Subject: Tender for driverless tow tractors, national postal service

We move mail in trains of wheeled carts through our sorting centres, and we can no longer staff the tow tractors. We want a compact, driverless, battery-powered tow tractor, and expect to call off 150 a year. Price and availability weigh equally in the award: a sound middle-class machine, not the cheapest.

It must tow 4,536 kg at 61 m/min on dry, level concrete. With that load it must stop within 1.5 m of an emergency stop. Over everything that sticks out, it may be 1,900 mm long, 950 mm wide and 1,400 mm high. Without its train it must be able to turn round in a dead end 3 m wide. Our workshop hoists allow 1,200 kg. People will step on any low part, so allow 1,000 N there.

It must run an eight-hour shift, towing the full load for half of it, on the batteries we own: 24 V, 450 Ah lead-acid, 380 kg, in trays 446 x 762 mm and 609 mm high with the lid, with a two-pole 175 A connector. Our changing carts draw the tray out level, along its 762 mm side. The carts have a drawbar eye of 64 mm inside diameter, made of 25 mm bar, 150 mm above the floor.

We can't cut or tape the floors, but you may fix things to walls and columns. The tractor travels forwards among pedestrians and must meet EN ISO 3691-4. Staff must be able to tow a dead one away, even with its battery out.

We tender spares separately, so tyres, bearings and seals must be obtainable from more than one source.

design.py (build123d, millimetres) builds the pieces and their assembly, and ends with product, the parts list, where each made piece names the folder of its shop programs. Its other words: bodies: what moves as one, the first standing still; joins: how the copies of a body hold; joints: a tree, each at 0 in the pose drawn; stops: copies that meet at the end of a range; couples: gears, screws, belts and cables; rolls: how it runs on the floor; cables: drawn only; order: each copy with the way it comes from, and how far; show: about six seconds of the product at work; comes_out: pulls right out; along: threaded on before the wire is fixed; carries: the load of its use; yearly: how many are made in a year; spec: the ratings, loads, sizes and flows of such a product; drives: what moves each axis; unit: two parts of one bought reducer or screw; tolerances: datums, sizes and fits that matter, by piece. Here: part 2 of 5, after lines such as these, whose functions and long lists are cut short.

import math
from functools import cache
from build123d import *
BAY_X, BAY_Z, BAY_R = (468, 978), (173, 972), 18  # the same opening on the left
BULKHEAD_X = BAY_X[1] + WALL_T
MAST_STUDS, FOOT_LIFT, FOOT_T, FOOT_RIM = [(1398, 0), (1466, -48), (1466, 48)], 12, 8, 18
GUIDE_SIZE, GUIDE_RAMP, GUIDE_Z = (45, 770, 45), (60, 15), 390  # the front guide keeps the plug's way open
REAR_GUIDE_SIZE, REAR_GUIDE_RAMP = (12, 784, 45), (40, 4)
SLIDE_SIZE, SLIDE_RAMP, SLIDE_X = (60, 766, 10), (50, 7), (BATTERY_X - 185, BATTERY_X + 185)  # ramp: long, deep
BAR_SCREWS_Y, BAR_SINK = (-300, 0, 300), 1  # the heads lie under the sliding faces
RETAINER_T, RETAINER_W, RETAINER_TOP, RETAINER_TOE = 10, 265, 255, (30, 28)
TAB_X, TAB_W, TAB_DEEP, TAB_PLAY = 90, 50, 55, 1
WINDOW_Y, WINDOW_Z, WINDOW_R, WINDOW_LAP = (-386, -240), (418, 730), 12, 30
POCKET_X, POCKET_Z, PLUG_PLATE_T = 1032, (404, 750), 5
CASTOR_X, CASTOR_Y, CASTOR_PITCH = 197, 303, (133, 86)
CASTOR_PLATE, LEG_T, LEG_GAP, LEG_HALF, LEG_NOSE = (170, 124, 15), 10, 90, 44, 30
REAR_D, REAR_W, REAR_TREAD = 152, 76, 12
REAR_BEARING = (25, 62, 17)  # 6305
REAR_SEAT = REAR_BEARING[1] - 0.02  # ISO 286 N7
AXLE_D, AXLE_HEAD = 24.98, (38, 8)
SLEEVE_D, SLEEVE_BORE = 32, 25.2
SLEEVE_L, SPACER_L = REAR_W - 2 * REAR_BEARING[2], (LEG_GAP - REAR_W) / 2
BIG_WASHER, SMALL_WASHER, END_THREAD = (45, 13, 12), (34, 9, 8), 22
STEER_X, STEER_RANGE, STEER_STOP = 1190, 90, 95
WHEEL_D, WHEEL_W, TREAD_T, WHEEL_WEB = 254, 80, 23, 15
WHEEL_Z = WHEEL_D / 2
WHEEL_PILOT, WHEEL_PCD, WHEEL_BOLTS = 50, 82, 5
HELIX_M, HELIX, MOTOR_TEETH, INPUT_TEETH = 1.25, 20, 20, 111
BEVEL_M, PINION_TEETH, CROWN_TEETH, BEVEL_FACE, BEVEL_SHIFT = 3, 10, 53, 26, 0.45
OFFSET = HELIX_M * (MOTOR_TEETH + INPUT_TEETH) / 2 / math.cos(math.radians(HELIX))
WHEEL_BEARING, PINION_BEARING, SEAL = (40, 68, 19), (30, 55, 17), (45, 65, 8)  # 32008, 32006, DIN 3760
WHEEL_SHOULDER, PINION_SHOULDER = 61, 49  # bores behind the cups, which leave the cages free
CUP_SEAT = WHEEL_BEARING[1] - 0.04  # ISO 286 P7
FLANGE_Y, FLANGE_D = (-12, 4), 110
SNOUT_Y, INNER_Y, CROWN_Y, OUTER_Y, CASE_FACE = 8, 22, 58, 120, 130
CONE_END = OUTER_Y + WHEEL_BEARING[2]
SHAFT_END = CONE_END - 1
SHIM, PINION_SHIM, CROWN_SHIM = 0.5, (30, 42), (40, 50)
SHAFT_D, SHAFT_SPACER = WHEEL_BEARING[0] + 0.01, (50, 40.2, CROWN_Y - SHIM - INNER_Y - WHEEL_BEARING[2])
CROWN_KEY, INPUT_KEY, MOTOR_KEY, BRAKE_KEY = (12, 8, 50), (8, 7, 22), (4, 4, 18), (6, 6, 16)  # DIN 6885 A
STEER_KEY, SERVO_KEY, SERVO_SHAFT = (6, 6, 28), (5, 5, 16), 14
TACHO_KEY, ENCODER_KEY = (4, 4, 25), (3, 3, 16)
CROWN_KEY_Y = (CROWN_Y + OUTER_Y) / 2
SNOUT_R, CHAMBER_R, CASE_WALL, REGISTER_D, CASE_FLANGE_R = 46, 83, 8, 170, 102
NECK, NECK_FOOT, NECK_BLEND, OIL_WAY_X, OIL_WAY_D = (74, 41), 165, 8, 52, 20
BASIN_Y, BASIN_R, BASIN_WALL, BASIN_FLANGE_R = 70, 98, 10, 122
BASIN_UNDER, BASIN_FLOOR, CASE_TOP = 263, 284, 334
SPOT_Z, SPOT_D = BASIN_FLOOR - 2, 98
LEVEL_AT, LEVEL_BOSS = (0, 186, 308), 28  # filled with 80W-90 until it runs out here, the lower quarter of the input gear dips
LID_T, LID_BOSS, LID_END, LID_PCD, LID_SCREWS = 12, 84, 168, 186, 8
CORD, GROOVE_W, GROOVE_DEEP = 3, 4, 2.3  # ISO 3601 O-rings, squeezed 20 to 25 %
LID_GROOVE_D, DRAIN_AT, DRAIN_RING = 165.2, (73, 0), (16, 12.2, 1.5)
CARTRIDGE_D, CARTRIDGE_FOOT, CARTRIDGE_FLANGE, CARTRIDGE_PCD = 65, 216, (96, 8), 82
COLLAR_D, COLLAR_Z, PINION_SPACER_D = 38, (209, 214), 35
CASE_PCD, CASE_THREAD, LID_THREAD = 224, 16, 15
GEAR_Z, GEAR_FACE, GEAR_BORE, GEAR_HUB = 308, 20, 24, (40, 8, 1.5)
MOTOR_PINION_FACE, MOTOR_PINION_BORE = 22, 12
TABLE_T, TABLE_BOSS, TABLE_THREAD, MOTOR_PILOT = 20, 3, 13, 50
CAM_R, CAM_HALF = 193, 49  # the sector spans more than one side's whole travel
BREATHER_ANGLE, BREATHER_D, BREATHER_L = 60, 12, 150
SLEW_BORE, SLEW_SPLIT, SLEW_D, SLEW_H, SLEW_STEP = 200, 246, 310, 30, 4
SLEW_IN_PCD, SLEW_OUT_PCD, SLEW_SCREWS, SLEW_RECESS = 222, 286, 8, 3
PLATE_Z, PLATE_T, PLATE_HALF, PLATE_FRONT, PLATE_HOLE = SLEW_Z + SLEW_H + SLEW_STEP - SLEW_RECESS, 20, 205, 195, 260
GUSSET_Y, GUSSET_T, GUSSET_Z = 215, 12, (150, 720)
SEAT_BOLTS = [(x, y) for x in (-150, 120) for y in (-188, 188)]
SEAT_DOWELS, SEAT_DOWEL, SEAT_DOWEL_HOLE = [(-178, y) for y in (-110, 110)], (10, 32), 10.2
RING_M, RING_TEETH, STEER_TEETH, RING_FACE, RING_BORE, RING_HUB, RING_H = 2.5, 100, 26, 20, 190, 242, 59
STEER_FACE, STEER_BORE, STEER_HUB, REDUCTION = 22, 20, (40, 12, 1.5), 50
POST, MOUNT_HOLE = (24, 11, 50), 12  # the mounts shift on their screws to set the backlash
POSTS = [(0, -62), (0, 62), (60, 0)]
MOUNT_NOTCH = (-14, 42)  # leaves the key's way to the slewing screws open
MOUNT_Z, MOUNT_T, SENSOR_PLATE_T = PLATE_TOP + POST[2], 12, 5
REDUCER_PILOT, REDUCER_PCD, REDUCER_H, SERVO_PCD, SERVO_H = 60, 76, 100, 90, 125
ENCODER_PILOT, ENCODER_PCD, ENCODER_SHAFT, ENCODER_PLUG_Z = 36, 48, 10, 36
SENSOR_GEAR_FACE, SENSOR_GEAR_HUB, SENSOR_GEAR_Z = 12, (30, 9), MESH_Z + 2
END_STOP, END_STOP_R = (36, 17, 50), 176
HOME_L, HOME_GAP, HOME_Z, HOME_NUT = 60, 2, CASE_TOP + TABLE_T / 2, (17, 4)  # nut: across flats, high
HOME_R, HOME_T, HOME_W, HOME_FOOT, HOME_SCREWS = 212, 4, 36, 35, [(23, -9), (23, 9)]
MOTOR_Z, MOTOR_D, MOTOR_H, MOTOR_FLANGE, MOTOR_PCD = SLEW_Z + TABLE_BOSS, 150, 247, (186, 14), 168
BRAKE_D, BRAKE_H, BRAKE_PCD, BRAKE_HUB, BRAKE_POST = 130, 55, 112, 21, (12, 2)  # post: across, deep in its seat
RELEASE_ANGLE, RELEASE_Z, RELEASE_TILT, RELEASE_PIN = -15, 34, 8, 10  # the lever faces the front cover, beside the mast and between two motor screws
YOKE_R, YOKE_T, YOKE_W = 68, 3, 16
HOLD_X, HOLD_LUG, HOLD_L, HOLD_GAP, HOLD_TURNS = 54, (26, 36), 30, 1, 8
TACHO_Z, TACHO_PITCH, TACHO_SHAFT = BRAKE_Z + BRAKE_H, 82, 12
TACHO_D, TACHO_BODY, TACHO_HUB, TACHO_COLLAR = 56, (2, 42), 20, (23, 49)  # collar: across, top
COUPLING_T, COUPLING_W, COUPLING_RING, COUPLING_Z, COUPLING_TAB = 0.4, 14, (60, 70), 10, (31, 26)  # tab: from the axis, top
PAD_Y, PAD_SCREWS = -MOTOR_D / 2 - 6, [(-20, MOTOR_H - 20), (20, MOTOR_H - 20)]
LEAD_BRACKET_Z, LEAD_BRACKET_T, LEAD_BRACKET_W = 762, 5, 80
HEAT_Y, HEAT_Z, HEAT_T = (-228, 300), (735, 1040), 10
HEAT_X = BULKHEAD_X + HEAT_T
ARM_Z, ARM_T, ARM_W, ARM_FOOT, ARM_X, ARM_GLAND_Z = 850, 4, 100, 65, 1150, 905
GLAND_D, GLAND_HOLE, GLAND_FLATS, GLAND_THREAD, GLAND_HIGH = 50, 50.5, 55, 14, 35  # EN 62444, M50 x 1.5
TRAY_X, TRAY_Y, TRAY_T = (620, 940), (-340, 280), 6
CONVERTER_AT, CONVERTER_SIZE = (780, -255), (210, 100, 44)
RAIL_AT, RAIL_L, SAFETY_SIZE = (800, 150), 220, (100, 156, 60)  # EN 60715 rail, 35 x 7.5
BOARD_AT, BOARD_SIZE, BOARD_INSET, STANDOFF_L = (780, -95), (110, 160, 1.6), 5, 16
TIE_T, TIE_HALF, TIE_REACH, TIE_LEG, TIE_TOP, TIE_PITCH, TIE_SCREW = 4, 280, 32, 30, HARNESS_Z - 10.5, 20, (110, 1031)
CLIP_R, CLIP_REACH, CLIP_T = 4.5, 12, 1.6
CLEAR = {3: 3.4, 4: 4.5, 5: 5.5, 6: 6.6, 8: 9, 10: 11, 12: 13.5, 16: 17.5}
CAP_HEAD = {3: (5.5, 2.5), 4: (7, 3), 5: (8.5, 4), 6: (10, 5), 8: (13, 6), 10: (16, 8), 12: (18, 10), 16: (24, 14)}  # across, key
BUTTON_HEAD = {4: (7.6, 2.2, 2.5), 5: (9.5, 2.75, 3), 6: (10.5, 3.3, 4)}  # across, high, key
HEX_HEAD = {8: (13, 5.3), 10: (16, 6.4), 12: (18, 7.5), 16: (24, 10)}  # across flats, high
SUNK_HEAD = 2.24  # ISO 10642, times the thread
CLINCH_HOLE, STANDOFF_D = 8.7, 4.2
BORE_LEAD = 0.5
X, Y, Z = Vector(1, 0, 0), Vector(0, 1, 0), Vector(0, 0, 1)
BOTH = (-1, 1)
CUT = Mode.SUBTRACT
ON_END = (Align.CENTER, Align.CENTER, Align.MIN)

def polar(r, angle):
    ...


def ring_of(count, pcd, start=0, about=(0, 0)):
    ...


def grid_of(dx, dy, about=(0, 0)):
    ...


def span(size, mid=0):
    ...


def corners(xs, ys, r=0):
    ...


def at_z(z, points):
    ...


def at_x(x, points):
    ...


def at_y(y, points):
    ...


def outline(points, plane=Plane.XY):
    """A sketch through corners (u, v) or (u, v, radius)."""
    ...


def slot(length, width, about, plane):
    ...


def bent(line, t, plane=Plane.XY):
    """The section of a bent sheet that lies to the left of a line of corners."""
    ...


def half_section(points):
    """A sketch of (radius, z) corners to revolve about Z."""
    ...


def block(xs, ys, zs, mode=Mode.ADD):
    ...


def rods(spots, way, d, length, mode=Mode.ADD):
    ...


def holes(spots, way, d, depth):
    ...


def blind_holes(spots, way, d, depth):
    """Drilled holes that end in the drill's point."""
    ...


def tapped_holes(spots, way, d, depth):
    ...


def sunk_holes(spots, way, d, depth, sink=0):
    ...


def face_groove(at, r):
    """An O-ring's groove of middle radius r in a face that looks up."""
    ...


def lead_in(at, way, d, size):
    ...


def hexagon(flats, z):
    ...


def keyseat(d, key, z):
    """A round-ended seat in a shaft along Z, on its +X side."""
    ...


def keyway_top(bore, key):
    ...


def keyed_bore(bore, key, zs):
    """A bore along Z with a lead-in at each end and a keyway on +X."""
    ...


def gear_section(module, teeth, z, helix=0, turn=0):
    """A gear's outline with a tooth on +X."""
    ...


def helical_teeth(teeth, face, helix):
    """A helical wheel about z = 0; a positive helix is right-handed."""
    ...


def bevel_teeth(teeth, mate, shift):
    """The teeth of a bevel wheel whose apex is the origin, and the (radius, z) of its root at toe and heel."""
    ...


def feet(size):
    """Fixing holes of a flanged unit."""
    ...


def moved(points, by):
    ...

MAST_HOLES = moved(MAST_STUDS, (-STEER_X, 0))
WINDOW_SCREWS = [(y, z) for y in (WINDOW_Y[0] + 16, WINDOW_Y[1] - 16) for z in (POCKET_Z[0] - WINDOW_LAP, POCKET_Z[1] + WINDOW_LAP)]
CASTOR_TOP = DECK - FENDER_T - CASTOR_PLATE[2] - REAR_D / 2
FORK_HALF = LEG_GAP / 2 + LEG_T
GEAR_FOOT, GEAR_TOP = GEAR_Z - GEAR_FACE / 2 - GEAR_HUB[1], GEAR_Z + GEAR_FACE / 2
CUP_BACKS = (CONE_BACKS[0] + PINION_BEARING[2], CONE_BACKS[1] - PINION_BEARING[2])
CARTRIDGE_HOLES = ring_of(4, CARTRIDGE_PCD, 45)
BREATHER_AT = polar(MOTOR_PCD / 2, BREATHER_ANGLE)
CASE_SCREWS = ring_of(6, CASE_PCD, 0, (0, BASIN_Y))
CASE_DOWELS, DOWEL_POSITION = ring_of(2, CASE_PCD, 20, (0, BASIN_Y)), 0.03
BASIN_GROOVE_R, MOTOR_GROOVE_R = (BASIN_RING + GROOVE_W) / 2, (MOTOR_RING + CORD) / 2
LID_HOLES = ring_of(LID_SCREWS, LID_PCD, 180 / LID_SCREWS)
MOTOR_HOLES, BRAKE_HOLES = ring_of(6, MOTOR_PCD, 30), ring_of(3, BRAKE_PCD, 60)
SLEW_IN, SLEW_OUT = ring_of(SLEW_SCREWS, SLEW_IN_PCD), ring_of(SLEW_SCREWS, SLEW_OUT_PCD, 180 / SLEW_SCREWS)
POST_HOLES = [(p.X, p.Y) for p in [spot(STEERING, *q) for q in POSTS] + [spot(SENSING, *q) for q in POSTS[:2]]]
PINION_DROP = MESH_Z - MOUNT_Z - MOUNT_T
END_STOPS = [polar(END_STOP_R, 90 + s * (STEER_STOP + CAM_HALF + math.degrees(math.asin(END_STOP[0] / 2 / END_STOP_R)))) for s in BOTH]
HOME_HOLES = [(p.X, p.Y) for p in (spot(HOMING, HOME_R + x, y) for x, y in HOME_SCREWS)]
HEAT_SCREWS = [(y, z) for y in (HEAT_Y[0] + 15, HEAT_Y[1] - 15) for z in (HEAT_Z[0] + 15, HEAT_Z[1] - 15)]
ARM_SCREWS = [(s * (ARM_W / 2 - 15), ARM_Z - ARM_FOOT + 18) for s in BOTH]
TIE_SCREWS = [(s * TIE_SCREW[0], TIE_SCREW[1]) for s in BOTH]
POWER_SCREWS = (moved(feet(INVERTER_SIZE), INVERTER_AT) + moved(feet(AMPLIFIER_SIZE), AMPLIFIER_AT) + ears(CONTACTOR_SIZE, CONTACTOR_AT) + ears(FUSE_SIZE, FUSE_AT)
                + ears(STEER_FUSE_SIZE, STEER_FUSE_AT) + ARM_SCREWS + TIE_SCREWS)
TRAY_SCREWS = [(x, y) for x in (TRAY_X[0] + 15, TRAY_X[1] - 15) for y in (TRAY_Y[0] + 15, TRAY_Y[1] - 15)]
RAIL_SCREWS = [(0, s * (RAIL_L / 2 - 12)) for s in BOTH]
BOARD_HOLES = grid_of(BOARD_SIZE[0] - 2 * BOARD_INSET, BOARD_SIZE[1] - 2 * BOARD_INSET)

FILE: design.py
def make_battery_retainer():
    """Its two tabs drop through the floor."""
    with BuildPart() as p:
        half, high, (toe, step) = RETAINER_W / 2, RETAINER_TOP - BAY_Z[0], RETAINER_TOE
        extrude(outline([(-half - toe, 0), (half, 0), (half, high, 12), (-half, high, 12), (-half, step, 8), (-half - toe, step, 8)], Plane.XZ), RETAINER_T / 2, both=True)
        for s in BOTH:
            a, b = span(TAB_W, s * TAB_X)
            extrude(outline([(a, 0), (a, -TAB_DEEP, 10), (b, -TAB_DEEP, 10), (b, 0)], Plane.XZ), RETAINER_T / 2, both=True)
    return p.part


def screwed_bar(width, length, thick, ramp):
    """A bar along Y whose ends lead the battery in."""
    side = [(length / 2, 0), (length / 2, thick - ramp[1]), (length / 2 - ramp[0], thick)]
    with BuildPart() as p:
        extrude(outline(side + [(-y, z) for y, z in side[::-1]], Plane.YZ), width / 2, both=True)
        sunk_holes([(0, y, thick) for y in BAR_SCREWS_Y], -Z, 6, thick, BAR_SINK)
    return p.part


def make_battery_slide():
    """The battery is drawn over a pair of them by the powered extractor of a changing cart, with about 750 N."""
    return screwed_bar(*SLIDE_SIZE, SLIDE_RAMP)


def make_battery_guide():
    return screwed_bar(*GUIDE_SIZE[::-1], GUIDE_RAMP)


def make_rear_guide():
    return screwed_bar(*REAR_GUIDE_SIZE[::-1], REAR_GUIDE_RAMP)


def make_plug_plate():
    """A pocket behind the bulkhead's window: it takes the fingers that reach through the plug's handle."""
    t, deep, (low, top), ys = PLUG_PLATE_T, POCKET_X - BULKHEAD_X, POCKET_Z, (WINDOW_Y[0] - 4, WINDOW_Y[1] + 8)
    lap = WINDOW_LAP + 14
    with BuildPart() as p:
        extrude(bent([(0, top + lap), (0, top, 2 * t), (deep, top, t), (deep, low, t), (0, low, 2 * t), (0, low - lap)], t, Plane.XZ.offset(-ys[0])), ys[1] - ys[0], dir=Y)
        holes(at_x(0, WINDOW_SCREWS), X, CLEAR[6], t)
    return p.part


def make_heat_plate():
    with BuildPart() as p:
        extrude(outline(corners(HEAT_Y, HEAT_Z, 8), Plane.YZ), HEAT_T)
        holes(at_x(0, HEAT_SCREWS), X, CLEAR[6], HEAT_T)
        holes(at_x(0, POWER_SCREWS), X, 6, HEAT_T)
    return p.part


def make_cable_arm():
    """Holds the gland that grips the head's leads at the fixed end of their loop.."""
    reach, t = ARM_X - HEAT_X, ARM_T
    with BuildPart() as p:
        extrude(bent([(reach, ARM_GLAND_Z + ARM_W / 2 - 10), (reach, ARM_Z, t), (0, ARM_Z, 2 * t), (0, ARM_Z - ARM_FOOT)], t, Plane.XZ), ARM_W / 2, both=True)
        fillet(p.edges().filter_by(Axis.X).group_by(Axis.Z)[-1], 30)
        holes([(reach, 0, ARM_GLAND_Z)], X, GLAND_HOLE, t)
        holes(at_x(0, ARM_SCREWS), X, CLEAR[6], t)
    return p.part


def make_lead_bracket():
    """Turns with the motor, and holds the gland at the loop's other end on the steering axis.."""
    t, half = LEAD_BRACKET_T, LEAD_BRACKET_W / 2
    screws = moved(PAD_SCREWS, (0, MOTOR_Z))
    with BuildPart() as p:
        extrude(bent([(half, LEAD_BRACKET_Z), (PAD_Y - t, LEAD_BRACKET_Z, 2 * t), (PAD_Y - t, screws[0][1] - 14)], t, Plane.YZ), half, both=True)
        fillet(p.edges().filter_by(Axis.Z).group_by(Axis.Y)[-1], 30)
        holes([(0, 0, LEAD_BRACKET_Z)], -Z, GLAND_HOLE, t)
        holes(at_y(PAD_Y, screws), -Y, CLEAR[6], t)
    return p.part


def make_tie_rail():
    """The harness is tied to it where it leaves the bulkhead.."""
    heel = TIE_TOP - TIE_LEG
    with BuildPart() as p:
        extrude(bent([(TIE_REACH, TIE_TOP), (0, TIE_TOP, 2 * TIE_T), (0, heel)], TIE_T, Plane.XZ), TIE_HALF, both=True)
        for y, z in TIE_SCREWS:
            a, b = span(30, y)
            extrude(outline([(a, heel), (a, z - 10, 6), (b, z - 10, 6), (b, heel)], Plane.YZ), TIE_T)
        holes(at_x(0, TIE_SCREWS), X, CLEAR[6], TIE_T)
        holes([(TIE_REACH - 10, y, TIE_TOP) for y in range(TIE_PITCH // 2 - TIE_HALF, TIE_HALF, TIE_PITCH)], -Z, 5, TIE_T)
    return p.part


def make_control_tray():
    with BuildPart() as p:
        extrude(outline(corners(TRAY_X, TRAY_Y, 8)), TRAY_T)
        holes(at_z(0, TRAY_SCREWS), Z, CLEAR[5], TRAY_T)
        holes(at_z(0, moved(feet(CONVERTER_SIZE), CONVERTER_AT) + moved(RAIL_SCREWS, RAIL_AT)), Z, 4, TRAY_T)
        holes(at_z(0, moved(BOARD_HOLES, BOARD_AT)), Z, STANDOFF_D, TRAY_T)
    return p.part


def make_distribution_board():
    """Fuses the logic rail and switches lamps, horn and fan.."""
    with BuildPart() as p:
        Box(*BOARD_SIZE, align=ON_END)
        holes(at_z(0, BOARD_HOLES), Z, 3.2, BOARD_SIZE[2])
    return p.part


# ================================================================ rear wheels
def make_castor_plate():
    with BuildPart() as p:
        extrude(outline(corners(span(CASTOR_PLATE[0]), span(CASTOR_PLATE[1]), 10)), CASTOR_PLATE[2])
        holes(at_z(0, grid_of(*CASTOR_PITCH)), Z, 10, CASTOR_PLATE[2])
    return p.part


def make_castor_leg():
    with BuildPart() as p:
        extrude(outline([(-LEG_HALF, CASTOR_TOP), (-LEG_NOSE, -LEG_NOSE, 24), (LEG_NOSE, -LEG_NOSE, 24), (LEG_HALF, CASTOR_TOP)], Plane.XZ), LEG_T / 2, both=True)
        holes([(0, -LEG_T / 2, 0)], Y, REAR_BEARING[0], LEG_T)
    return p.part


AXLE_L = 2 * FORK_HALF - 1.5
AXLE_PROFILE = [(AXLE_D / 2 - 1, -AXLE_L), (AXLE_D / 2, 1 - AXLE_L), (AXLE_D / 2, 0), (AXLE_HEAD[0] / 2, 0), (AXLE_HEAD[0] / 2, AXLE_HEAD[1] - 1), (AXLE_HEAD[0] / 2 - 1, AXLE_HEAD[1])]
AXLE_FLATS = 32


def make_castor_axle():
    with BuildPart() as p:
        revolve(half_section([(0, -AXLE_L), *AXLE_PROFILE, (0, AXLE_HEAD[1])]), Axis.Z)
        for s in BOTH:
            block(span(AXLE_HEAD[0]), (s * AXLE_FLATS / 2, s * AXLE_HEAD[0]), (0, AXLE_HEAD[1]), CUT)
        tapped_holes([(0, 0, -AXLE_L)], Z, 12, END_THREAD)
    return p.part


BREAK = 0.5


def bush(d, bore, length):
    """A turned sleeve with its four edges broken."""
    with BuildPart() as p:
        Cylinder(d / 2, length, align=ON_END)
        holes([(0, 0, 0)], Z, bore, length)
        chamfer(p.edges().filter_by(GeomType.CIRCLE), BREAK)
    return p.part


def disc(d, bore, thick):
    with BuildPart() as p:
        Cylinder(d / 2, thick, align=ON_END)
        holes([(0, 0, 0)], Z, bore, thick)
    return p.part


def make_bearing_sleeve():
    return bush(SLEEVE_D, SLEEVE_BORE, SLEEVE_L)


def make_wheel_spacer():
    return bush(SLEEVE_D, SLEEVE_BORE, SPACER_L)


def make_large_end_washer():
    return disc(*BIG_WASHER)


def make_small_end_washer():
    return disc(*SMALL_WASHER)


# ================================================================ drive unit
def about_axle(points):
    """A sketch of (radius, y) corners to revolve about the wheel's axis."""
    return outline(points, Plane.XY.offset(WHEEL_Z))


WHEEL_AXIS = Axis((0, 0, WHEEL_Z), Y)
BASIN_PLANE, BASIN_AXIS = Plane.XZ.offset(-BASIN_Y), Axis((0, BASIN_Y, 0), Z)
CHAMBER_BACK, BORE_FOOT, CORED_D = 54, 200, CARTRIDGE_D - 5


def case_outside():
    """The gear case before its hollows: crown chamber with the snout, neck and basin."""
    wall, basin = CHAMBER_R + CASE_WALL, BASIN_R + BASIN_WALL
    under, draft = BASIN_UNDER, BASIN_FLANGE_R * math.tan(math.radians(2))
    with BuildPart() as p:
        revolve(outline([(0, under), (basin, under, 10), (basin, CASE_TOP - 36, 6), (BASIN_FLANGE_R, CASE_TOP - 24, 4), (BASIN_FLANGE_R, CASE_TOP), (0, CASE_TOP)], BASIN_PLANE), BASIN_AXIS)
        extrude(outline([(-BASIN_FLANGE_R, under + draft), (0, under + 0.1), (BASIN_FLANGE_R, under + draft), (BASIN_FLANGE_R, under - 1), (-BASIN_FLANGE_R, under - 1)], BASIN_PLANE), BASIN_FLANGE_R, both=True, mode=CUT)
        revolve(about_axle([(0, SNOUT_Y), (SNOUT_R, SNOUT_Y), (SNOUT_R + 2, CHAMBER_BACK - CASE_WALL, 6), (wall, CHAMBER_BACK + 4, 6), (wall, CASE_FACE - 32, 6),
                            (CASE_FLANGE_R, CASE_FACE - 22, 4), (CASE_FLANGE_R, CASE_FACE), (0, CASE_FACE)]), WHEEL_AXIS)
        with BuildSketch(Plane.XY.offset(NECK_FOOT)):
            with Locations((0, OFFSET)):
                Ellipse(*NECK)
        extrude(amount=BASIN_FLOOR - NECK_FOOT)
        fillet([e for e in p.edges(Select.NEW) if e.bounding_box().min.Z > under - 1], NECK_BLEND)
        rods([LEVEL_AT], -Y, LEVEL_BOSS, 2 * BASIN_WALL)
    return p.part


def case_hollow(stock=0, prints=0):
    """The room for gears and oil. With stock on the seats and prints at its three mouths it is the sand core."""
    seal, cup, register = SEAL[1] / 2 - stock, CUP_SEAT / 2 - stock, REGISTER_D / 2 - stock
    land = WHEEL_SHOULDER / 2 - stock
    with BuildPart() as p:
        revolve(about_axle([(0, SNOUT_Y - prints), (seal, SNOUT_Y - prints), (seal, SNOUT_Y + SEAL[2] - stock), (land, SNOUT_Y + SEAL[2] - stock), (land, INNER_Y + stock), (cup, INNER_Y + stock),
                            (cup, CHAMBER_BACK), (CHAMBER_R, CHAMBER_BACK + 12, 4), (CHAMBER_R, OUTER_Y - 2), *[(register, OUTER_Y - 2)] * (register > CHAMBER_R),
                            (max(register, CHAMBER_R), CASE_FACE + prints), (0, CASE_FACE + prints)]), WHEEL_AXIS)
        rods([(0, OFFSET, WHEEL_Z)], Z, CORED_D, BASIN_FLOOR - WHEEL_Z)
        rods([(s * OIL_WAY_X, OFFSET, NECK_FOOT) for s in BOTH], Z, OIL_WAY_D, BASIN_FLOOR - NECK_FOOT)  # oil runs down and air up beside the bearings
        revolve(outline([(0, BASIN_FLOOR), (BASIN_R, BASIN_FLOOR, 5), (BASIN_R, CASE_TOP + prints), (0, CASE_TOP + prints)], BASIN_PLANE), BASIN_AXIS)
    return p.part


CARTRIDGE_THREAD, DOWEL_DEEP, DOWEL_DRILL, LEAD_IN = 14, 12, 7.8, 0.8
LEVEL_WALL = LEVEL_AT[1] - BASIN_Y - BASIN_R
PLATE_THREADS = [(HOME_HOLES, 6), (POST_HOLES + MAST_HOLES, 10), (SEAT_BOLTS, 12), (END_STOPS, 16)]


def drive_plate_outline():
    rear, (front, half) = BULKHEAD_X + GUSSET_Y - PLATE_HALF - STEER_X, (v + FOOT_RIM for v in MAST_HOLES[-1])
    side = [(rear, PLATE_HALF, 10), (PLATE_FRONT, PLATE_HALF, 20), (PLATE_FRONT, half, 10), (front, half, FOOT_RIM)]
    return outline(side + [(x, -y, r) for x, y, r in side[::-1]])


def make_drive_plate():
    """Carries the slewing bearing in its recess, and the laser's mast on its tongue. It is dowelled and bolted under the seat, on shims that leave it flat and level."""
    with BuildPart() as p:
        extrude(drive_plate_outline(), PLATE_T)
        holes([(0, 0, 0)], Z, PLATE_HOLE, PLATE_T)
        holes([(0, 0, 0)], Z, SLEW_D, SLEW_RECESS)
        lead_in((0, 0, 0), Z, SLEW_D, BORE_LEAD)
        holes(at_z(0, SLEW_OUT), Z, CLEAR[10], PLATE_T)
        holes(at_z(0, SEAT_DOWELS), Z, SEAT_DOWEL[0], PLATE_T)
        for spots, thread in PLATE_THREADS:
            holes(at_z(0, spots), Z, thread, PLATE_T)
    return p.part


def make_gear_case():
    """Its neck and the basin's floor carry the wheel's load and pull; its origin is where the steering axis meets the floor."""
    with BuildPart() as p:
        add(case_outside())
        add(case_hollow(), mode=CUT)
        holes([(0, OFFSET, SPOT_Z)], Z, SPOT_D, 10)
        holes([(0, OFFSET, SPOT_Z)], -Z, CARTRIDGE_D, SPOT_Z - BORE_FOOT)
        holes([LEVEL_AT], Y, LEVEL_BOSS + 2, 10)
        holes([LEVEL_AT], -Y, 12, LEVEL_WALL + 1)
        for at, way, d in (((0, OFFSET, SPOT_Z), -Z, CARTRIDGE_D), ((0, CASE_FACE, WHEEL_Z), -Y, REGISTER_D), ((0, SNOUT_Y, WHEEL_Z), Y, SEAL[1])):
            lead_in(at, way, d, LEAD_IN)
        tapped_holes(at_z(SPOT_Z, moved(CARTRIDGE_HOLES, (0, OFFSET))), -Z, 6, CARTRIDGE_THREAD)
        face_groove((0, BASIN_Y, CASE_TOP), BASIN_GROOVE_R)
        tapped_holes(at_z(CASE_TOP, CASE_SCREWS), -Z, 8, CASE_THREAD)
        holes(at_z(CASE_TOP, CASE_DOWELS), -Z, 8, DOWEL_DEEP)
        blind_holes(at_z(CASE_TOP, CASE_DOWELS), -Z, DOWEL_DRILL, DOWEL_DEEP + 1)
        tapped_holes(at_y(CASE_FACE, moved(LID_HOLES, (0, WHEEL_Z))), -Y, 8, LID_THREAD)
    return p.part


LID_SPIGOT, LID_ROOM = REGISTER_D - 0.06, LID_END - 7
LID_GROOVE_Y = OUTER_Y + 3.5
LID_INNER_SIDE = [(LID_SPIGOT / 2 - 1, OUTER_Y), (LID_SPIGOT / 2, OUTER_Y + 1), (LID_SPIGOT / 2, CASE_FACE), (CASE_FLANGE_R, CASE_FACE)]
LID_OUTER_SIDE = [(LID_BOSS / 2 - 3, LID_END), (LID_BOSS / 2, LID_END - 3), (LID_BOSS / 2, CASE_FACE + LID_T, 3), (CASE_FLANGE_R - 1, CASE_FACE + LID_T), (CASE_FLANGE_R, CASE_FACE + LID_T - 1)]
LID_BORE = [(WHEEL_BEARING[1] / 2 + 1, OUTER_Y), (WHEEL_BEARING[1] / 2, OUTER_Y + 1), (WHEEL_BEARING[1] / 2, CONE_END), (WHEEL_SHOULDER / 2, CONE_END), (WHEEL_SHOULDER / 2, LID_ROOM), (0, LID_ROOM)]


def make_gear_cover():
    with BuildPart() as p:
        revolve(half_section([*LID_INNER_SIDE, *LID_OUTER_SIDE[::-1], (0, LID_END), *LID_BORE[::-1]]), Axis.Z)
        revolve(half_section(corners((LID_GROOVE_D / 2, REGISTER_D), (LID_GROOVE_Y, LID_GROOVE_Y + GROOVE_W))), Axis.Z, mode=CUT)
        holes(at_z(CASE_FACE, LID_HOLES), Z, CLEAR[8], LID_T)
        holes([(*DRAIN_AT, OUTER_Y)], Z, 12, LID_END - OUTER_Y)
    return p.part


PILOT_END = FLANGE_Y[0] - 12
SHAFT_LONG_SIDE = [(SHAFT_D / 2 - 1, SHAFT_END), (SHAFT_D / 2, SHAFT_END - 1), (SHAFT_D / 2, INNER_Y), (SEAL[0] / 2 - 0.6, INNER_Y), (SEAL[0] / 2, INNER_Y - 2), (SEAL[0] / 2, FLANGE_Y[1], 2),
                   (FLANGE_D / 2 - 1, FLANGE_Y[1]), (FLANGE_D / 2, FLANGE_Y[1] - 1)]
SHAFT_WHEEL_SIDE = [(WHEEL_PILOT / 2 - 1, PILOT_END), (WHEEL_PILOT / 2 - 0.02, PILOT_END + 1), (WHEEL_PILOT / 2 - 0.02, FLANGE_Y[0]), (FLANGE_D / 2 - 1, FLANGE_Y[0]), (FLANGE_D / 2, FLANGE_Y[0] + 1)]


def make_wheel_shaft():
    with BuildPart() as p:
        revolve(half_section([(0, SHAFT_END), *SHAFT_LONG_SIDE, *SHAFT_WHEEL_SIDE[::-1], (0, PILOT_END)]), Axis.Z)
        keyseat(WHEEL_BEARING[0], CROWN_KEY, CROWN_KEY_Y)
        holes(at_z(FLANGE_Y[0], ring_of(WHEEL_BOLTS, WHEEL_PCD)), Z, 12, FLANGE_Y[1] - FLANGE_Y[0])
        tapped_holes([(0, 0, SHAFT_END)], -Z, 12, END_THREAD)
    return p.part


def make_shaft_spacer():
    return bush(*SHAFT_SPACER)


CARTRIDGE_TOP, CARTRIDGE_R, CARTRIDGE_SEAT = SPOT_Z + CARTRIDGE_FLANGE[1], (CARTRIDGE_D - 0.04) / 2, (PINION_BEARING[1] - 0.04) / 2  # ISO 286 g6 and P7
CARTRIDGE_OUTSIDE = [(CARTRIDGE_R - 1, CARTRIDGE_FOOT), (CARTRIDGE_R, CARTRIDGE_FOOT + 1), (CARTRIDGE_R, SPOT_Z), (CARTRIDGE_FLANGE[0] / 2, SPOT_Z), (CARTRIDGE_FLANGE[0] / 2, CARTRIDGE_TOP)]
CARTRIDGE_SEATS = [[(CARTRIDGE_SEAT + 1, end), (CARTRIDGE_SEAT, end + way), (CARTRIDGE_SEAT, back), (PINION_SHOULDER / 2, back)]
                   for end, way, back in zip((CARTRIDGE_FOOT, CARTRIDGE_TOP), (1, -1), CUP_BACKS)]
PINION_SPACER = (PINION_SPACER_D, PINION_BEARING[0] + 0.2, CUP_BACKS[1] - CUP_BACKS[0])


def make_pinion_cartridge():
    """Holds both cups of the pinion's bearings, which are set on the bench."""
    with BuildPart() as p:
        revolve(half_section([*CARTRIDGE_OUTSIDE, *CARTRIDGE_SEATS[1], *CARTRIDGE_SEATS[0][::-1]]), Axis.Z)
        holes(at_z(SPOT_Z, CARTRIDGE_HOLES), Z, CLEAR[6], CARTRIDGE_FLANGE[1])
    return p.part


def make_pinion_spacer():
    """Between the cones; it is faced to the length that gives their preload."""
    return bush(*PINION_SPACER)


def hub_under(z, d, long, blend):
    revolve(half_section([(0, z - long), (d / 2, z - long), (d / 2, z, blend), (d / 2 + 3, z), (d / 2 + 3, z + 1), (0, z + 1)]), Axis.Z)


def make_input_gear():
    with BuildPart() as p:
        add(helical_teeth(INPUT_TEETH, GEAR_FACE, -HELIX))
        hub_under(-GEAR_FACE / 2, *GEAR_HUB)
        keyed_bore(GEAR_BORE, INPUT_KEY, (GEAR_FOOT - GEAR_Z, GEAR_FACE / 2))
    return p.part


def make_motor_pinion():
    with BuildPart() as p:
        add(helical_teeth(MOTOR_TEETH, MOTOR_PINION_FACE, HELIX))
        keyed_bore(MOTOR_PINION_BORE, MOTOR_KEY, span(MOTOR_PINION_FACE))
    return p.part


TABLE_BOSS_D, TABLE_COUNTERBORE = SLEW_BORE - 0.1, (15, 9)
TABLE_DOWEL_D = 8.05  # a slip fit on the ISO 2338 m6 dowels that are pressed into the gear case

def make_turntable():
    """Closes the basin, centres the motor and carries the slewing bearing's inner ring.

    Its sector meets the end stops with its flanks, and its plain rim covers the home switch from straight ahead to past the right stop.
    """
    top = TABLE_T + TABLE_BOSS
    with BuildPart() as p:
        with BuildSketch():
            Circle(CAM_R)
            Polygon((0, 0), *[polar(2 * CAM_R, 90 + s * CAM_HALF) for s in BOTH], align=None, mode=Mode.INTERSECT)
            with Locations((0, BASIN_Y / 2)):
                SlotCenterToCenter(BASIN_Y, 2 * BASIN_FLANGE_R, rotation=90)
            fillet(vertices().group_by(Axis.Y)[-2], 10)
            fillet(vertices().group_by(Axis.Y)[-1], 2)
        extrude(amount=TABLE_T)
        rods([(0, 0, 0)], Z, TABLE_BOSS_D, top)
        chamfer(p.edges().group_by(Axis.Z)[-1], BORE_LEAD)
        holes([(0, 0, 0)], Z, MOTOR_PILOT, top)
        lead_in((0, 0, top), -Z, MOTOR_PILOT, LEAD_IN)
        holes(at_z(0, CASE_SCREWS), Z, CLEAR[8], top)
        holes(at_z(TABLE_T - TABLE_COUNTERBORE[1], CASE_SCREWS), Z, TABLE_COUNTERBORE[0], top)
        face_groove((0, 0, top), MOTOR_GROOVE_R)
        tapped_holes(at_z(top, MOTOR_HOLES) + at_z(TABLE_T, SLEW_IN), -Z, 8, TABLE_THREAD)  # blind, so that no oil gets past a screw
        holes(at_z(0, CASE_DOWELS), Z, TABLE_DOWEL_D, top)
        holes([(*BREATHER_AT, 0)], Z, 10, top)
    return p.part


RING_SPIGOT = (SLEW_BORE - 0.1, 3)


def make_ring_gear():
    """Runs open, in grease; it passes through the drive plate, so the drive unit goes in whole."""
    with BuildPart() as p:
        extrude(gear_section(RING_M, RING_TEETH, RING_H - RING_FACE), RING_FACE, dir=Z)
        rods([(0, 0, 0)], Z, RING_HUB, RING_H)
        revolve(half_section([(0, 0), (RING_SPIGOT[0] / 2, 0), (RING_SPIGOT[0] / 2, 1 - RING_SPIGOT[1]), (RING_SPIGOT[0] / 2 - 1, -RING_SPIGOT[1]), (0, -RING_SPIGOT[1])]), Axis.Z)
        holes([(0, 0, RING_H)], -Z, RING_BORE, RING_H + RING_SPIGOT[1])
        holes(at_z(0, SLEW_IN), Z, CLEAR[8], RING_H)
    return p.part


def make_steering_pinion():
    """It is fitted with its hub toward the reducer."""
    with BuildPart() as p:
        extrude(gear_section(RING_M, STEER_TEETH, 0), STEER_FACE, dir=Z)
        hub_under(0, *STEER_HUB)
        keyed_bore(STEER_BORE, STEER_KEY, (-STEER_HUB[1], STEER_FACE))
    return p.part


SET_SCREW_Z = SENSOR_GEAR_FACE + SENSOR_GEAR_HUB[1] / 2


def make_encoder_gear():
    """A key drives it; its set screw only keeps it on the shaft."""
    high = SENSOR_GEAR_FACE + SENSOR_GEAR_HUB[1]
    with BuildPart() as p:
        extrude(gear_section(RING_M, STEER_TEETH, 0), SENSOR_GEAR_FACE, dir=Z)
        rods([(0, 0, SENSOR_GEAR_FACE)], Z, *SENSOR_GEAR_HUB)
        holes([(0, 0, 0)], Z, ENCODER_SHAFT, high)
        block((0, keyway_top(ENCODER_SHAFT, ENCODER_KEY)), span(ENCODER_KEY[0]), (0, high), CUT)
        holes([(0, 0, SET_SCREW_Z)], -X, 4, SENSOR_GEAR_HUB[0])
    return p.part


def mount_outline(back, front):
    x, y = MOUNT_NOTCH
    side = [(-back, y, 10), (x, y, 8), (x, 80, 10), *front]
    return outline(side + [(u, -v, r) for u, v, r in side[::-1]])


def make_steering_mount():
    with BuildPart() as p:
        extrude(mount_outline(44, [(20, 80, 12), (76, 22, 12)]), MOUNT_T)
        holes([(0, 0, 0)], Z, REDUCER_PILOT, MOUNT_T)
        lead_in((0, 0, MOUNT_T), -Z, REDUCER_PILOT, BORE_LEAD)
        holes(at_z(0, ring_of(4, REDUCER_PCD, 45)), Z, CLEAR[6], MOUNT_T)
        holes(at_z(0, POSTS), Z, MOUNT_HOLE, MOUNT_T)
    return p.part


def make_encoder_mount():
    with BuildPart() as p:
        extrude(mount_outline(34, [(16, 80, 12), (34, 30, 12)]), SENSOR_PLATE_T)
        holes([(0, 0, 0)], Z, ENCODER_PILOT + 0.5, SENSOR_PLATE_T)
        holes(at_z(0, ring_of(3, ENCODER_PCD)), Z, CLEAR[4], SENSOR_PLATE_T)
        holes(at_z(0, POSTS[:2]), Z, MOUNT_HOLE, SENSOR_PLATE_T)
    return p.part


def make_home_bracket():
    """Hangs from the drive plate, and points the home switch at the turntable's rim."""
    t, down = HOME_T, HOME_Z - PLATE_Z
    with BuildPart() as p:
        extrude(bent([(HOME_FOOT, 0), (0, 0, 2 * t), (0, down - HOME_W / 2)], t, Plane.XZ), HOME_W / 2, both=True)
        fillet(p.edges().filter_by(Axis.X).group_by(Axis.Z)[0] + p.edges().filter_by(Axis.Z).group_by(Axis.X)[-1], 6)
        holes([(0, 0, down)], X, 12.5, t)
        holes(at_z(0, HOME_SCREWS), -Z, CLEAR[6], t)
    return p.part


def make_post():
    return bush(*POST)


def make_end_stop():
    return bush(*END_STOP)


# ================================================================ bought: fasteners
def shank(d, length):
    revolve(half_section([(0, 0), (d / 2, 0), (d / 2, 0.6 - length), (d / 2 - 0.6, -length), (0, -length)]), Axis.Z)


@cache
def make_cap_screw(d, length):
    across, key = CAP_HEAD[d]
    with BuildPart() as p:
        revolve(half_section([(0, 0), (across / 2, 0), (across / 2, 0.9 * d), (across / 2 - 0.1 * d, d), (0, d)]), Axis.Z)
        extrude(hexagon(key, d), -0.55 * d, mode=CUT)
        shank(d, length)
    return p.part


@cache
def make_button_screw(d, length):
    across, high, key = BUTTON_HEAD[d]
    with BuildPart() as p:
        revolve(half_section([(0, 0), (across / 2, 0), (across / 2, 0.15 * high), (0.4 * across, 0.65 * high), (0.24 * across, high), (0, high)]), Axis.Z)
        extrude(hexagon(key, high), -0.6 * high, mode=CUT)
        shank(d, length)
    return p.part


@cache
def make_sunk_screw(d, length):
    with BuildPart() as p:
        revolve(half_section([(0, 0), (SUNK_HEAD * d / 2, 0), (d / 2, (1 - SUNK_HEAD) * d / 2), (0, (1 - SUNK_HEAD) * d / 2)]), Axis.Z)
        shank(d, length)
        extrude(hexagon(0.6 * d, 0), -0.44 * d, mode=CUT)
    return p.part


@cache
def make_hex_bolt(d, length):
    flats, high = HEX_HEAD[d]
    with BuildPart() as p:
        extrude(hexagon(flats, 0), high)
        revolve(half_section([(0, 0), (flats, 0), (flats, high - flats * 0.29), (flats / 2, high), (0, high)]), Axis.Z, mode=Mode.INTERSECT)
        shank(d, length)
    return p.part


def make_nut(d, flats, high):
    with BuildPart() as p:
        extrude(hexagon(flats, 0), high)
        holes([(0, 0, 0)], Z, d, high)
    return p.part


def make_clinch_nut():
    with BuildPart() as p:
        revolve(half_section([(3, -0.9), (CLINCH_HOLE / 2, -0.9), (CLINCH_HOLE / 2, 0), (5.5, 0), (5.5, 4), (3, 4)]), Axis.Z)
    return p.part


def make_pin(d, length):
    with BuildPart() as p:
        Cylinder(d / 2, length, align=ON_END)
        chamfer(p.edges().filter_by(GeomType.CIRCLE), d / 10)
    return p.part


def make_set_screw(d, length):
    with BuildPart() as p:
        shank(d, length)
        extrude(hexagon(d / 2, 0), -0.6 * d, mode=CUT)
    return p.part


def make_key(key):
    with BuildPart() as p:
        extrude(slot(key[2], key[0], (0, 0), Plane.XY), key[1])
    return p.part


def make_drain_plug():
    with BuildPart() as p:
        rods([(0, 0, 0)], Z, 17, 3)
        shank(12, 12)
        extrude(hexagon(6, 3), -7, mode=CUT)
    return p.part


def make_breather():
    """A standpipe with a baffled cap, far above the splash; the oil that it catches runs back."""
    with BuildPart() as p:
        rods([(0, 0, 0)], Z, BREATHER_D, BREATHER_L)
        extrude(hexagon(BREATHER_D + 1, BREATHER_L - 20), 10)
        shank(10, 10)
        holes([(0, 0, -10)], Z, 6, BREATHER_L + 8)
        holes([(-BREATHER_D / 2, 0, BREATHER_L - 5)], X, 1.5, BREATHER_D)
    return p.part


def make_shim(bore, d):
    return disc(d - 0.2, bore + 0.2, SHIM)


def make_slotted_shim(d, wide, thick):
    with BuildPart() as p:
        extrude(outline(corners(span(wide), (-wide / 2, 30), 3)), thick)
        extrude(slot(30 + CLEAR[d], CLEAR[d], (0, 0), Plane(origin=(0, -15, 0), x_dir=Y)), thick, mode=CUT)
    return p.part


def make_p_clip():
    with BuildPart() as p:
        rods([(0, -6, CLIP_R)], Y, 2 * CLIP_R - 0.1, 12)
        extrude(outline([(0, -6), (CLIP_REACH + 6, -6, 4), (CLIP_REACH + 6, 6, 4), (0, 6)]), CLIP_T)
        holes([(0, -6, CLIP_R)], Y, 6, 12)
        holes([(CLIP_REACH, 0, 0)], Z, CLEAR[5], CLIP_T)
    return p.part


# ================================================================ bought: bearings, seals, wheels and bevel gears
def make_taper_cone(bearing):
    """Inner ring with its rollers; its back face is z = 0."""
    d, outer, wide = bearing
    with BuildPart() as p:
        revolve(half_section([(d / 2 + 0.5, 0), (d / 2 + 6, 0), (d / 2 + 6, 2), (outer / 2 - 2.55, 0.24 * wide), (outer / 2 - 5.05, wide - 2.5), (d / 2 + 3, wide - 2.5),
                              (d / 2 + 3, wide), (d / 2 + 0.5, wide), (d / 2, wide - 0.5), (d / 2, 0.5)]), Axis.Z)
    return p.part


def make_taper_cup(bearing):
    d, outer, wide = bearing
    with BuildPart() as p:
        revolve(half_section([(outer / 2 - 2.5, 0.24 * wide), (outer / 2, 0.24 * wide), (outer / 2, wide - 0.5), (outer / 2 - 0.5, wide), (outer / 2 - 5, wide), (outer / 2 - 5, wide - 2.5)]), Axis.Z)
    return p.part


def make_ball_inner(bearing):
    return disc(bearing[0] + 11, bearing[0], bearing[2])


def make_ball_outer(bearing):
    """Outer ring with balls and seals."""
    d, outer, wide = bearing
    with BuildPart() as p:
        revolve(half_section([(d / 2 + 5.55, 0.6), (outer / 2 - 5, 0.6), (outer / 2 - 5, 0), (outer / 2, 0, 1), (outer / 2, wide, 1), (outer / 2 - 5, wide), (outer / 2 - 5, wide - 0.6), (d / 2 + 5.55, wide - 0.6)]), Axis.Z)
    return p.part


def make_slewing_inner():
    with BuildPart() as p:
        add(disc(SLEW_SPLIT - 0.1, SLEW_BORE, SLEW_H))
        with Locations((0, 0, (SLEW_H + SLEW_STEP) / 2)):
            Torus(SLEW_SPLIT / 2, 5)
        holes(at_z(0, SLEW_IN), Z, CLEAR[8], SLEW_H)
    return p.part


def make_slewing_outer():
    with BuildPart() as p:
        add(disc(SLEW_D - 0.06, SLEW_SPLIT, SLEW_H))
        with Locations((0, 0, (SLEW_H - SLEW_STEP) / 2)):
            Torus(SLEW_SPLIT / 2, 5.05, mode=CUT)
        holes(at_z(0, SLEW_OUT), Z, 10, SLEW_H)
        rods([(SLEW_D / 2 - 1, 0, SLEW_H / 2)], X, 6, 9)  # grease nipple
    return p.part


def make_shaft_seal():
    d, outer, wide = SEAL
    with BuildPart() as p:
        revolve(half_section([(outer / 2, 0), (outer / 2, wide), (outer / 2 - 2, wide), (outer / 2 - 2, 2), (d / 2 + 3, 2), (d / 2 + 3, wide - 1), (d / 2 - 0.2, wide - 2), (d / 2 - 0.2, wide - 3), (d / 2 + 1, 0)]), Axis.Z)
    return p.part


def make_o_ring(bore):
    with BuildPart() as p:
        Torus((bore + CORD) / 2, CORD / 2)
    return p.part


def make_tread(d, wide, thick):
    with BuildPart() as p:
        revolve(half_section([(d / 2 - thick, -wide / 2), (d / 2, 2 - wide / 2, 5), (d / 2, wide / 2 - 2, 5), (d / 2 - thick, wide / 2)]), Axis.Z)
    return p.part


def make_drive_wheel_centre():
    rim, web = WHEEL_D / 2 - TREAD_T, (FLANGE_Y[0] - WHEEL_WEB, FLANGE_Y[0])
    with BuildPart() as p:
        revolve(half_section([(WHEEL_PILOT / 2, web[0]), (rim - 9, web[0], 5), (rim - 8, -WHEEL_W / 2), (rim, -WHEEL_W / 2), (rim, WHEEL_W / 2), (rim - 8, WHEEL_W / 2),
                              (rim - 10, web[1], 6), (WHEEL_PILOT / 2, web[1])]), Axis.Z)
        holes(at_z(web[0], ring_of(WHEEL_BOLTS, WHEEL_PCD)), Z, CLEAR[12], WHEEL_WEB)
    return p.part


def make_rear_wheel_centre():
    rim, seat_r = REAR_D / 2 - REAR_TREAD, REAR_SEAT / 2
    side = [(seat_r - 4, SLEEVE_L / 2), (seat_r, SLEEVE_L / 2), (seat_r, REAR_W / 2), (seat_r + 9, REAR_W / 2), (seat_r + 11, 10, 4), (rim - 10, 10, 4), (rim - 8, REAR_W / 2), (rim, REAR_W / 2)]
    with BuildPart() as p:
        revolve(half_section(side + [(q[0], -q[1], *q[2:]) for q in side[::-1]]), Axis.Z)
    return p.part


INPUT_KEY_Z = (GEAR_FOOT + GEAR_TOP) / 2


def make_bevel_pinion():
    """Pinion and shaft in one, from the gear cutter; spiral teeth drawn straight."""
    teeth, (toe, heel) = bevel_teeth(PINION_TEETH, CROWN_TEETH, BEVEL_SHIFT)
    r, up = PINION_BEARING[0] / 2, lambda z: z - WHEEL_Z
    with BuildPart() as p:
        revolve(half_section([(0, toe[1]), toe, heel, (heel[0], up(COLLAR_Z[0])), (COLLAR_D / 2, up(COLLAR_Z[0])), (COLLAR_D / 2, up(COLLAR_Z[1])), (r, up(COLLAR_Z[1])),
                              (r, up(GEAR_FOOT) - 1), (r - 0.5, up(GEAR_FOOT) - 0.5), (GEAR_BORE / 2, up(GEAR_FOOT) - 0.5), (GEAR_BORE / 2, up(GEAR_TOP) - 1), (GEAR_BORE / 2 - 0.5, up(GEAR_TOP) - 0.5), (0, up(GEAR_TOP) - 0.5)]), Axis.Z)
        add(teeth)
        keyseat(GEAR_BORE, INPUT_KEY, up(INPUT_KEY_Z))
        tapped_holes([(0, 0, up(GEAR_TOP) - 0.5)], -Z, 8, 19)
    return p.part


def make_crown_wheel():
    teeth, (toe, heel) = bevel_teeth(CROWN_TEETH, PINION_TEETH, -BEVEL_SHIFT)
    hub = (CROWN_Y - OFFSET, OUTER_Y - SHIM - OFFSET)
    with BuildPart() as p:
        revolve(half_section([(0, hub[0]), (30, hub[0]), (32, toe[1] + 3, 2), (toe[0] - 2, toe[1] + 3), toe, heel, (heel[0], hub[1] - 5), (30, hub[1] - 5), (25, hub[1]), (0, hub[1])]), Axis.Z)
        add(teeth)
        keyed_bore(SHAFT_D, CROWN_KEY, hub)
    return p.part


# ================================================================ bought: motors, brake and encoders
MOTOR_STUDS = [(-MOTOR_D / 2 - 20, y, MOTOR_H - 8) for y in (-20, 0, 20)]
PINION_SEAT = span(MOTOR_PINION_FACE, GEAR_Z - MOTOR_Z)
BRAKE_KEY_Z, BRAKE_NUT = MOTOR_H + 1 + (BRAKE_HUB - 1) / 2, (MOTOR_H + BRAKE_HUB - 0.5, MOTOR_H + BRAKE_HUB + 12)
MOTOR_SENSOR_LEAD, BRAKE_THREAD = (*polar(MOTOR_D / 2 + 6, 120), MOTOR_H - 8), 18
TACHO_KEY_Z = sum(TACHO_BODY) / 2


def make_traction_stator():
    """Its upper bearing is a sensor bearing, with a plug of its own."""
    r, shield = MOTOR_D / 2, 38
    with BuildPart() as p:
        revolve(half_section([(12.55, -12), (MOTOR_PILOT / 2 - 1, -12), (MOTOR_PILOT / 2 - 0.02, -11), (MOTOR_PILOT / 2 - 0.02, 0), (MOTOR_FLANGE[0] / 2, 0), (MOTOR_FLANGE[0] / 2, MOTOR_FLANGE[1]),
                              (r, MOTOR_FLANGE[1]), (r, shield), (r - 3, shield), (r - 3, MOTOR_H - shield), (r, MOTOR_H - shield), (r, MOTOR_H, 4), (12.55, MOTOR_H),
                              (12.55, MOTOR_H - 26), (46, MOTOR_H - 26), (46, 26), (12.55, 26)]), Axis.Z)
        block((-r - 34, -r + 10), span(62), (MOTOR_H - 50, MOTOR_H - 22))
        rods([(x, y, z - 14) for x, y, z in MOTOR_STUDS], Z, 13, 14)
        rods([MOTOR_SENSOR_LEAD], -Z, 18, 26)
        rods(at_y(PAD_Y, PAD_SCREWS), Y, 18, 16)
        tapped_holes(at_y(PAD_Y, PAD_SCREWS), Y, 6, 14)
        holes(at_z(0, MOTOR_HOLES), Z, CLEAR[8], MOTOR_FLANGE[1])
        holes([(*BREATHER_AT, 0)], Z, BREATHER_D + 2, MOTOR_FLANGE[1])
        holes(at_z(MOTOR_H, BRAKE_HOLES), -Z, *BRAKE_POST)
        tapped_holes(at_z(MOTOR_H - BRAKE_POST[1], BRAKE_HOLES), -Z, 6, BRAKE_THREAD)
    return p.part


def make_traction_rotor():
    foot, r, stub, top = PINION_SEAT[0] + 0.5, MOTOR_PINION_BORE / 2, TACHO_SHAFT / 2, MOTOR_H + BRAKE_H + TACHO_COLLAR[1]
    with BuildPart() as p:
        revolve(half_section([(0, foot), (r - 0.5, foot), (r, foot + 0.5), (r, PINION_SEAT[1]), (10, PINION_SEAT[1]), (10, -14), (12.5, -14), (12.5, 26.1), (17, 26.1), (17, 42), (45.5, 42), (45.5, MOTOR_H - 42),
                              (17, MOTOR_H - 42), (17, MOTOR_H - 26.1), (12.5, MOTOR_H - 26.1), (12.5, MOTOR_H + 1), (10, MOTOR_H + 1), (10, BRAKE_NUT[0]), (8, BRAKE_NUT[0]), (8, BRAKE_NUT[1]),
                              (stub, BRAKE_NUT[1]), (stub, top - 0.5), (stub - 0.5, top), (0, top)]), Axis.Z)
        keyseat(MOTOR_PINION_BORE, MOTOR_KEY, GEAR_Z - MOTOR_Z)
        keyseat(20, BRAKE_KEY, BRAKE_KEY_Z)
        keyseat(TACHO_SHAFT, TACHO_KEY, MOTOR_H + BRAKE_H + TACHO_KEY_Z)
        tapped_holes([(0, 0, foot)], Z, 4, 12)
    return p.part


BRAKE_LEAD, TACHO_LEAD = (*polar(52, 20), BRAKE_H + 8), (0, -19, TACHO_BODY[1] + 12)
TACHO_HOLES = ring_of(2, TACHO_PITCH, 90)


def make_brake_magnet():
    """Three posts centre it in seats of the motor's end shield."""
    r = BRAKE_D / 2
    with BuildPart() as p:
        revolve(half_section([(22.5, 10), (r, 10), (r, 18), (r - 3, 18), (r - 3, 19), (r, 19), (r, BRAKE_H, 2), (22.5, BRAKE_H)]), Axis.Z)
        rods(at_z(-BRAKE_POST[1], BRAKE_HOLES), Z, BRAKE_POST[0] - 0.05, 10 + BRAKE_POST[1])
        for way in (Vector(*polar(1, RELEASE_ANGLE + s * 90)) for s in BOTH):
            rods([way * (r - 1) + Z * RELEASE_Z], way, 14, YOKE_R - r + 0.5)
            rods([way * (r - 1) + Z * RELEASE_Z], way, RELEASE_PIN - 0.1, YOKE_R + YOKE_T - r + 2)
        rods([BRAKE_LEAD], -Z, 12, 8)
        holes(at_z(-BRAKE_POST[1], BRAKE_HOLES), Z, CLEAR[6], BRAKE_H + BRAKE_POST[1])
        tapped_holes(at_z(BRAKE_H, TACHO_HOLES), -Z, 4, 10)
    return p.part


def make_release_lever():
    """Pushed toward the motor's axis it lifts the armature; the hold-off screw in its lug then keeps it there. Its origin is on its pivots."""
    bar, lean = YOKE_R + 2 * YOKE_T, Vector(1, 0, 3).normalized()
    with BuildPart() as p:
        revolve(Rot(0, 0, -100) * half_section(corners((YOKE_R, YOKE_R + YOKE_T), span(YOKE_W))), Axis.Z, 200)
        extrude(outline([(YOKE_R, -YOKE_W / 2), (bar, -YOKE_W / 2), (bar, HOLD_LUG[1]), (HOLD_X - 9, HOLD_LUG[1]), (HOLD_X - 9, HOLD_LUG[0]), (YOKE_R, HOLD_LUG[0])], Plane.XZ), YOKE_W / 2, both=True)
        rods([(bar - 2, 0, HOLD_LUG[0])], lean, 8, 50)
        rods([Vector(bar - 2, 0, HOLD_LUG[0]) + lean * 50], lean, 18, 22)
        holes([(0, -bar, 0)], Y, RELEASE_PIN, 2 * bar)
        holes([(HOLD_X, 0, HOLD_LUG[0])], Z, 6, HOLD_LUG[1] - HOLD_LUG[0])
    return p.part


def make_hold_off_screw():
    """A thumb screw with a locking patch, parked clear of the magnet."""
    with BuildPart() as p:
        rods([(0, 0, 0)], Z, 20, 8)
        chamfer(p.edges().filter_by(GeomType.CIRCLE), 1)
        shank(6, HOLD_L)
    return p.part


def make_brake_disc():
    with BuildPart() as p:
        revolve(half_section([(0, 1), (14, 1), (14, 0.1), (47.5, 0.1), (47.5, 9.9), (20, 9.9), (20, BRAKE_HUB), (0, BRAKE_HUB)]), Axis.Z)
        keyed_bore(20, BRAKE_KEY, (1, BRAKE_HUB))
    return p.part


def make_motor_encoder():
    """It rides on the rotor's shaft, clear of the brake."""
    (low, top), bore, r = TACHO_BODY, TACHO_HUB / 2 + 0.05, TACHO_D / 2
    with BuildPart() as p:
        revolve(half_section([(bore, low), (r, low), (r, top, 2), (bore, top)]), Axis.Z)
        rods([TACHO_LEAD], -Z, 12, TACHO_LEAD[2] - top)
        for s in BOTH:
            block((s * (r - 2), s * COUPLING_TAB[0]), span(COUPLING_W), (COUPLING_TAB[1] - 6, COUPLING_TAB[1]))
    return p.part


def make_stator_coupling():
    """Spring steel: two legs on the brake and two tabs on the encoder give way to run-out, its ring to the rotor's growth; it is stiff in torsion."""
    t, (bore, d), leg = COUPLING_T, COUPLING_RING, COUPLING_RING[1] / 2 - 1
    with BuildPart() as p:
        rods([(0, 0, COUPLING_Z - t)], Z, d, t)
        holes([(0, 0, COUPLING_Z - t)], Z, bore, t)
        for s in BOTH:
            block(span(COUPLING_W), (s * (leg - t), s * leg), (0, COUPLING_Z))
            block(span(COUPLING_W), (s * leg, s * (TACHO_PITCH / 2 + 6)), (0, t))
            block((s * COUPLING_TAB[0], s * (COUPLING_TAB[0] + t)), span(COUPLING_W), (COUPLING_Z, COUPLING_TAB[1]))
        holes(at_z(0, TACHO_HOLES), Z, CLEAR[4], t)
    return p.part


HUB_SCREW_Z = (TACHO_BODY[1] + TACHO_COLLAR[1]) / 2


def make_motor_encoder_hub():
    """A key drives it; its set screw only keeps it on the shaft."""
    (low, high), (collar, top) = TACHO_BODY, TACHO_COLLAR
    with BuildPart() as p:
        revolve(half_section([(0, low), (TACHO_HUB / 2, low), (TACHO_HUB / 2, high + 0.1), (collar / 2, high + 0.1), (collar / 2, top), (0, top)]), Axis.Z)
        keyed_bore(TACHO_SHAFT, TACHO_KEY, (low, top))
        holes([(0, 0, HUB_SCREW_Z)], -X, 3, collar)
    return p.part


REDUCER_HOLES, SERVO_HOLES = ring_of(4, REDUCER_PCD, 45), ring_of(4, SERVO_PCD, 45)
SERVO_LEADS = [(x, 0, SERVO_H + 16) for x in (-16, 16)]
STEER_SHOULDER = PINION_DROP + STEER_FACE + STEER_HUB[1]
STEER_KEY_Z, SERVO_KEY_Z = (PINION_DROP + STEER_SHOULDER) / 2, -19


def make_reducer_case():
    with BuildPart() as p:
        rods([(0, 0, 0)], Z, 90, REDUCER_H - 24)
        rods([(0, 0, 0)], -Z, REDUCER_PILOT - 0.04, 3)
        extrude(outline(corners(span(80), span(80), 6), Plane.XY.offset(REDUCER_H)), -24)
        revolve(half_section([(0, -3), (12.55, -3), (12.55, 28), (31, 28), (31, 56), (15.05, 56), (15.05, 59.9), (21, 59.9), (21, 68.1), (15.05, 68.1),
                              (15.05, REDUCER_H - 4), (35, REDUCER_H - 4), (35, REDUCER_H), (0, REDUCER_H)]), Axis.Z, mode=CUT)
        tapped_holes(at_z(0, REDUCER_HOLES), Z, 6, 15)
        tapped_holes(at_z(REDUCER_H, SERVO_HOLES), -Z, 5, 13)
    return p.part


def make_reducer_output():
    foot, shoulder = PINION_DROP + 0.5, STEER_SHOULDER
    with BuildPart() as p:
        revolve(half_section([(0, foot), (STEER_BORE / 2 - 0.5, foot), (STEER_BORE / 2, foot + 0.5), (STEER_BORE / 2, shoulder), (12.5, shoulder), (12.5, 28.1), (30, 28.1), (30, 55), (6.5, 55), (6.5, 40), (0, 40)]), Axis.Z)
        keyseat(STEER_BORE, STEER_KEY, STEER_KEY_Z)
        tapped_holes([(0, 0, foot)], Z, 8, 19)
    return p.part


def make_reducer_input():
    """Sun shaft with its bearing and its keyed hub."""
    with BuildPart() as p:
        revolve(half_section([(0, 40.5), (6, 40.5), (6, 56), (15, 56), (15, 60), (20.9, 60), (20.9, 68), (15, 68), (15, REDUCER_H - 8), (7, REDUCER_H - 8), (7, REDUCER_H - 31), (0, REDUCER_H - 31)]), Axis.Z)
        block((0, keyway_top(SERVO_SHAFT, SERVO_KEY)), span(SERVO_KEY[0]), (REDUCER_H - 31, REDUCER_H), CUT)
    return p.part
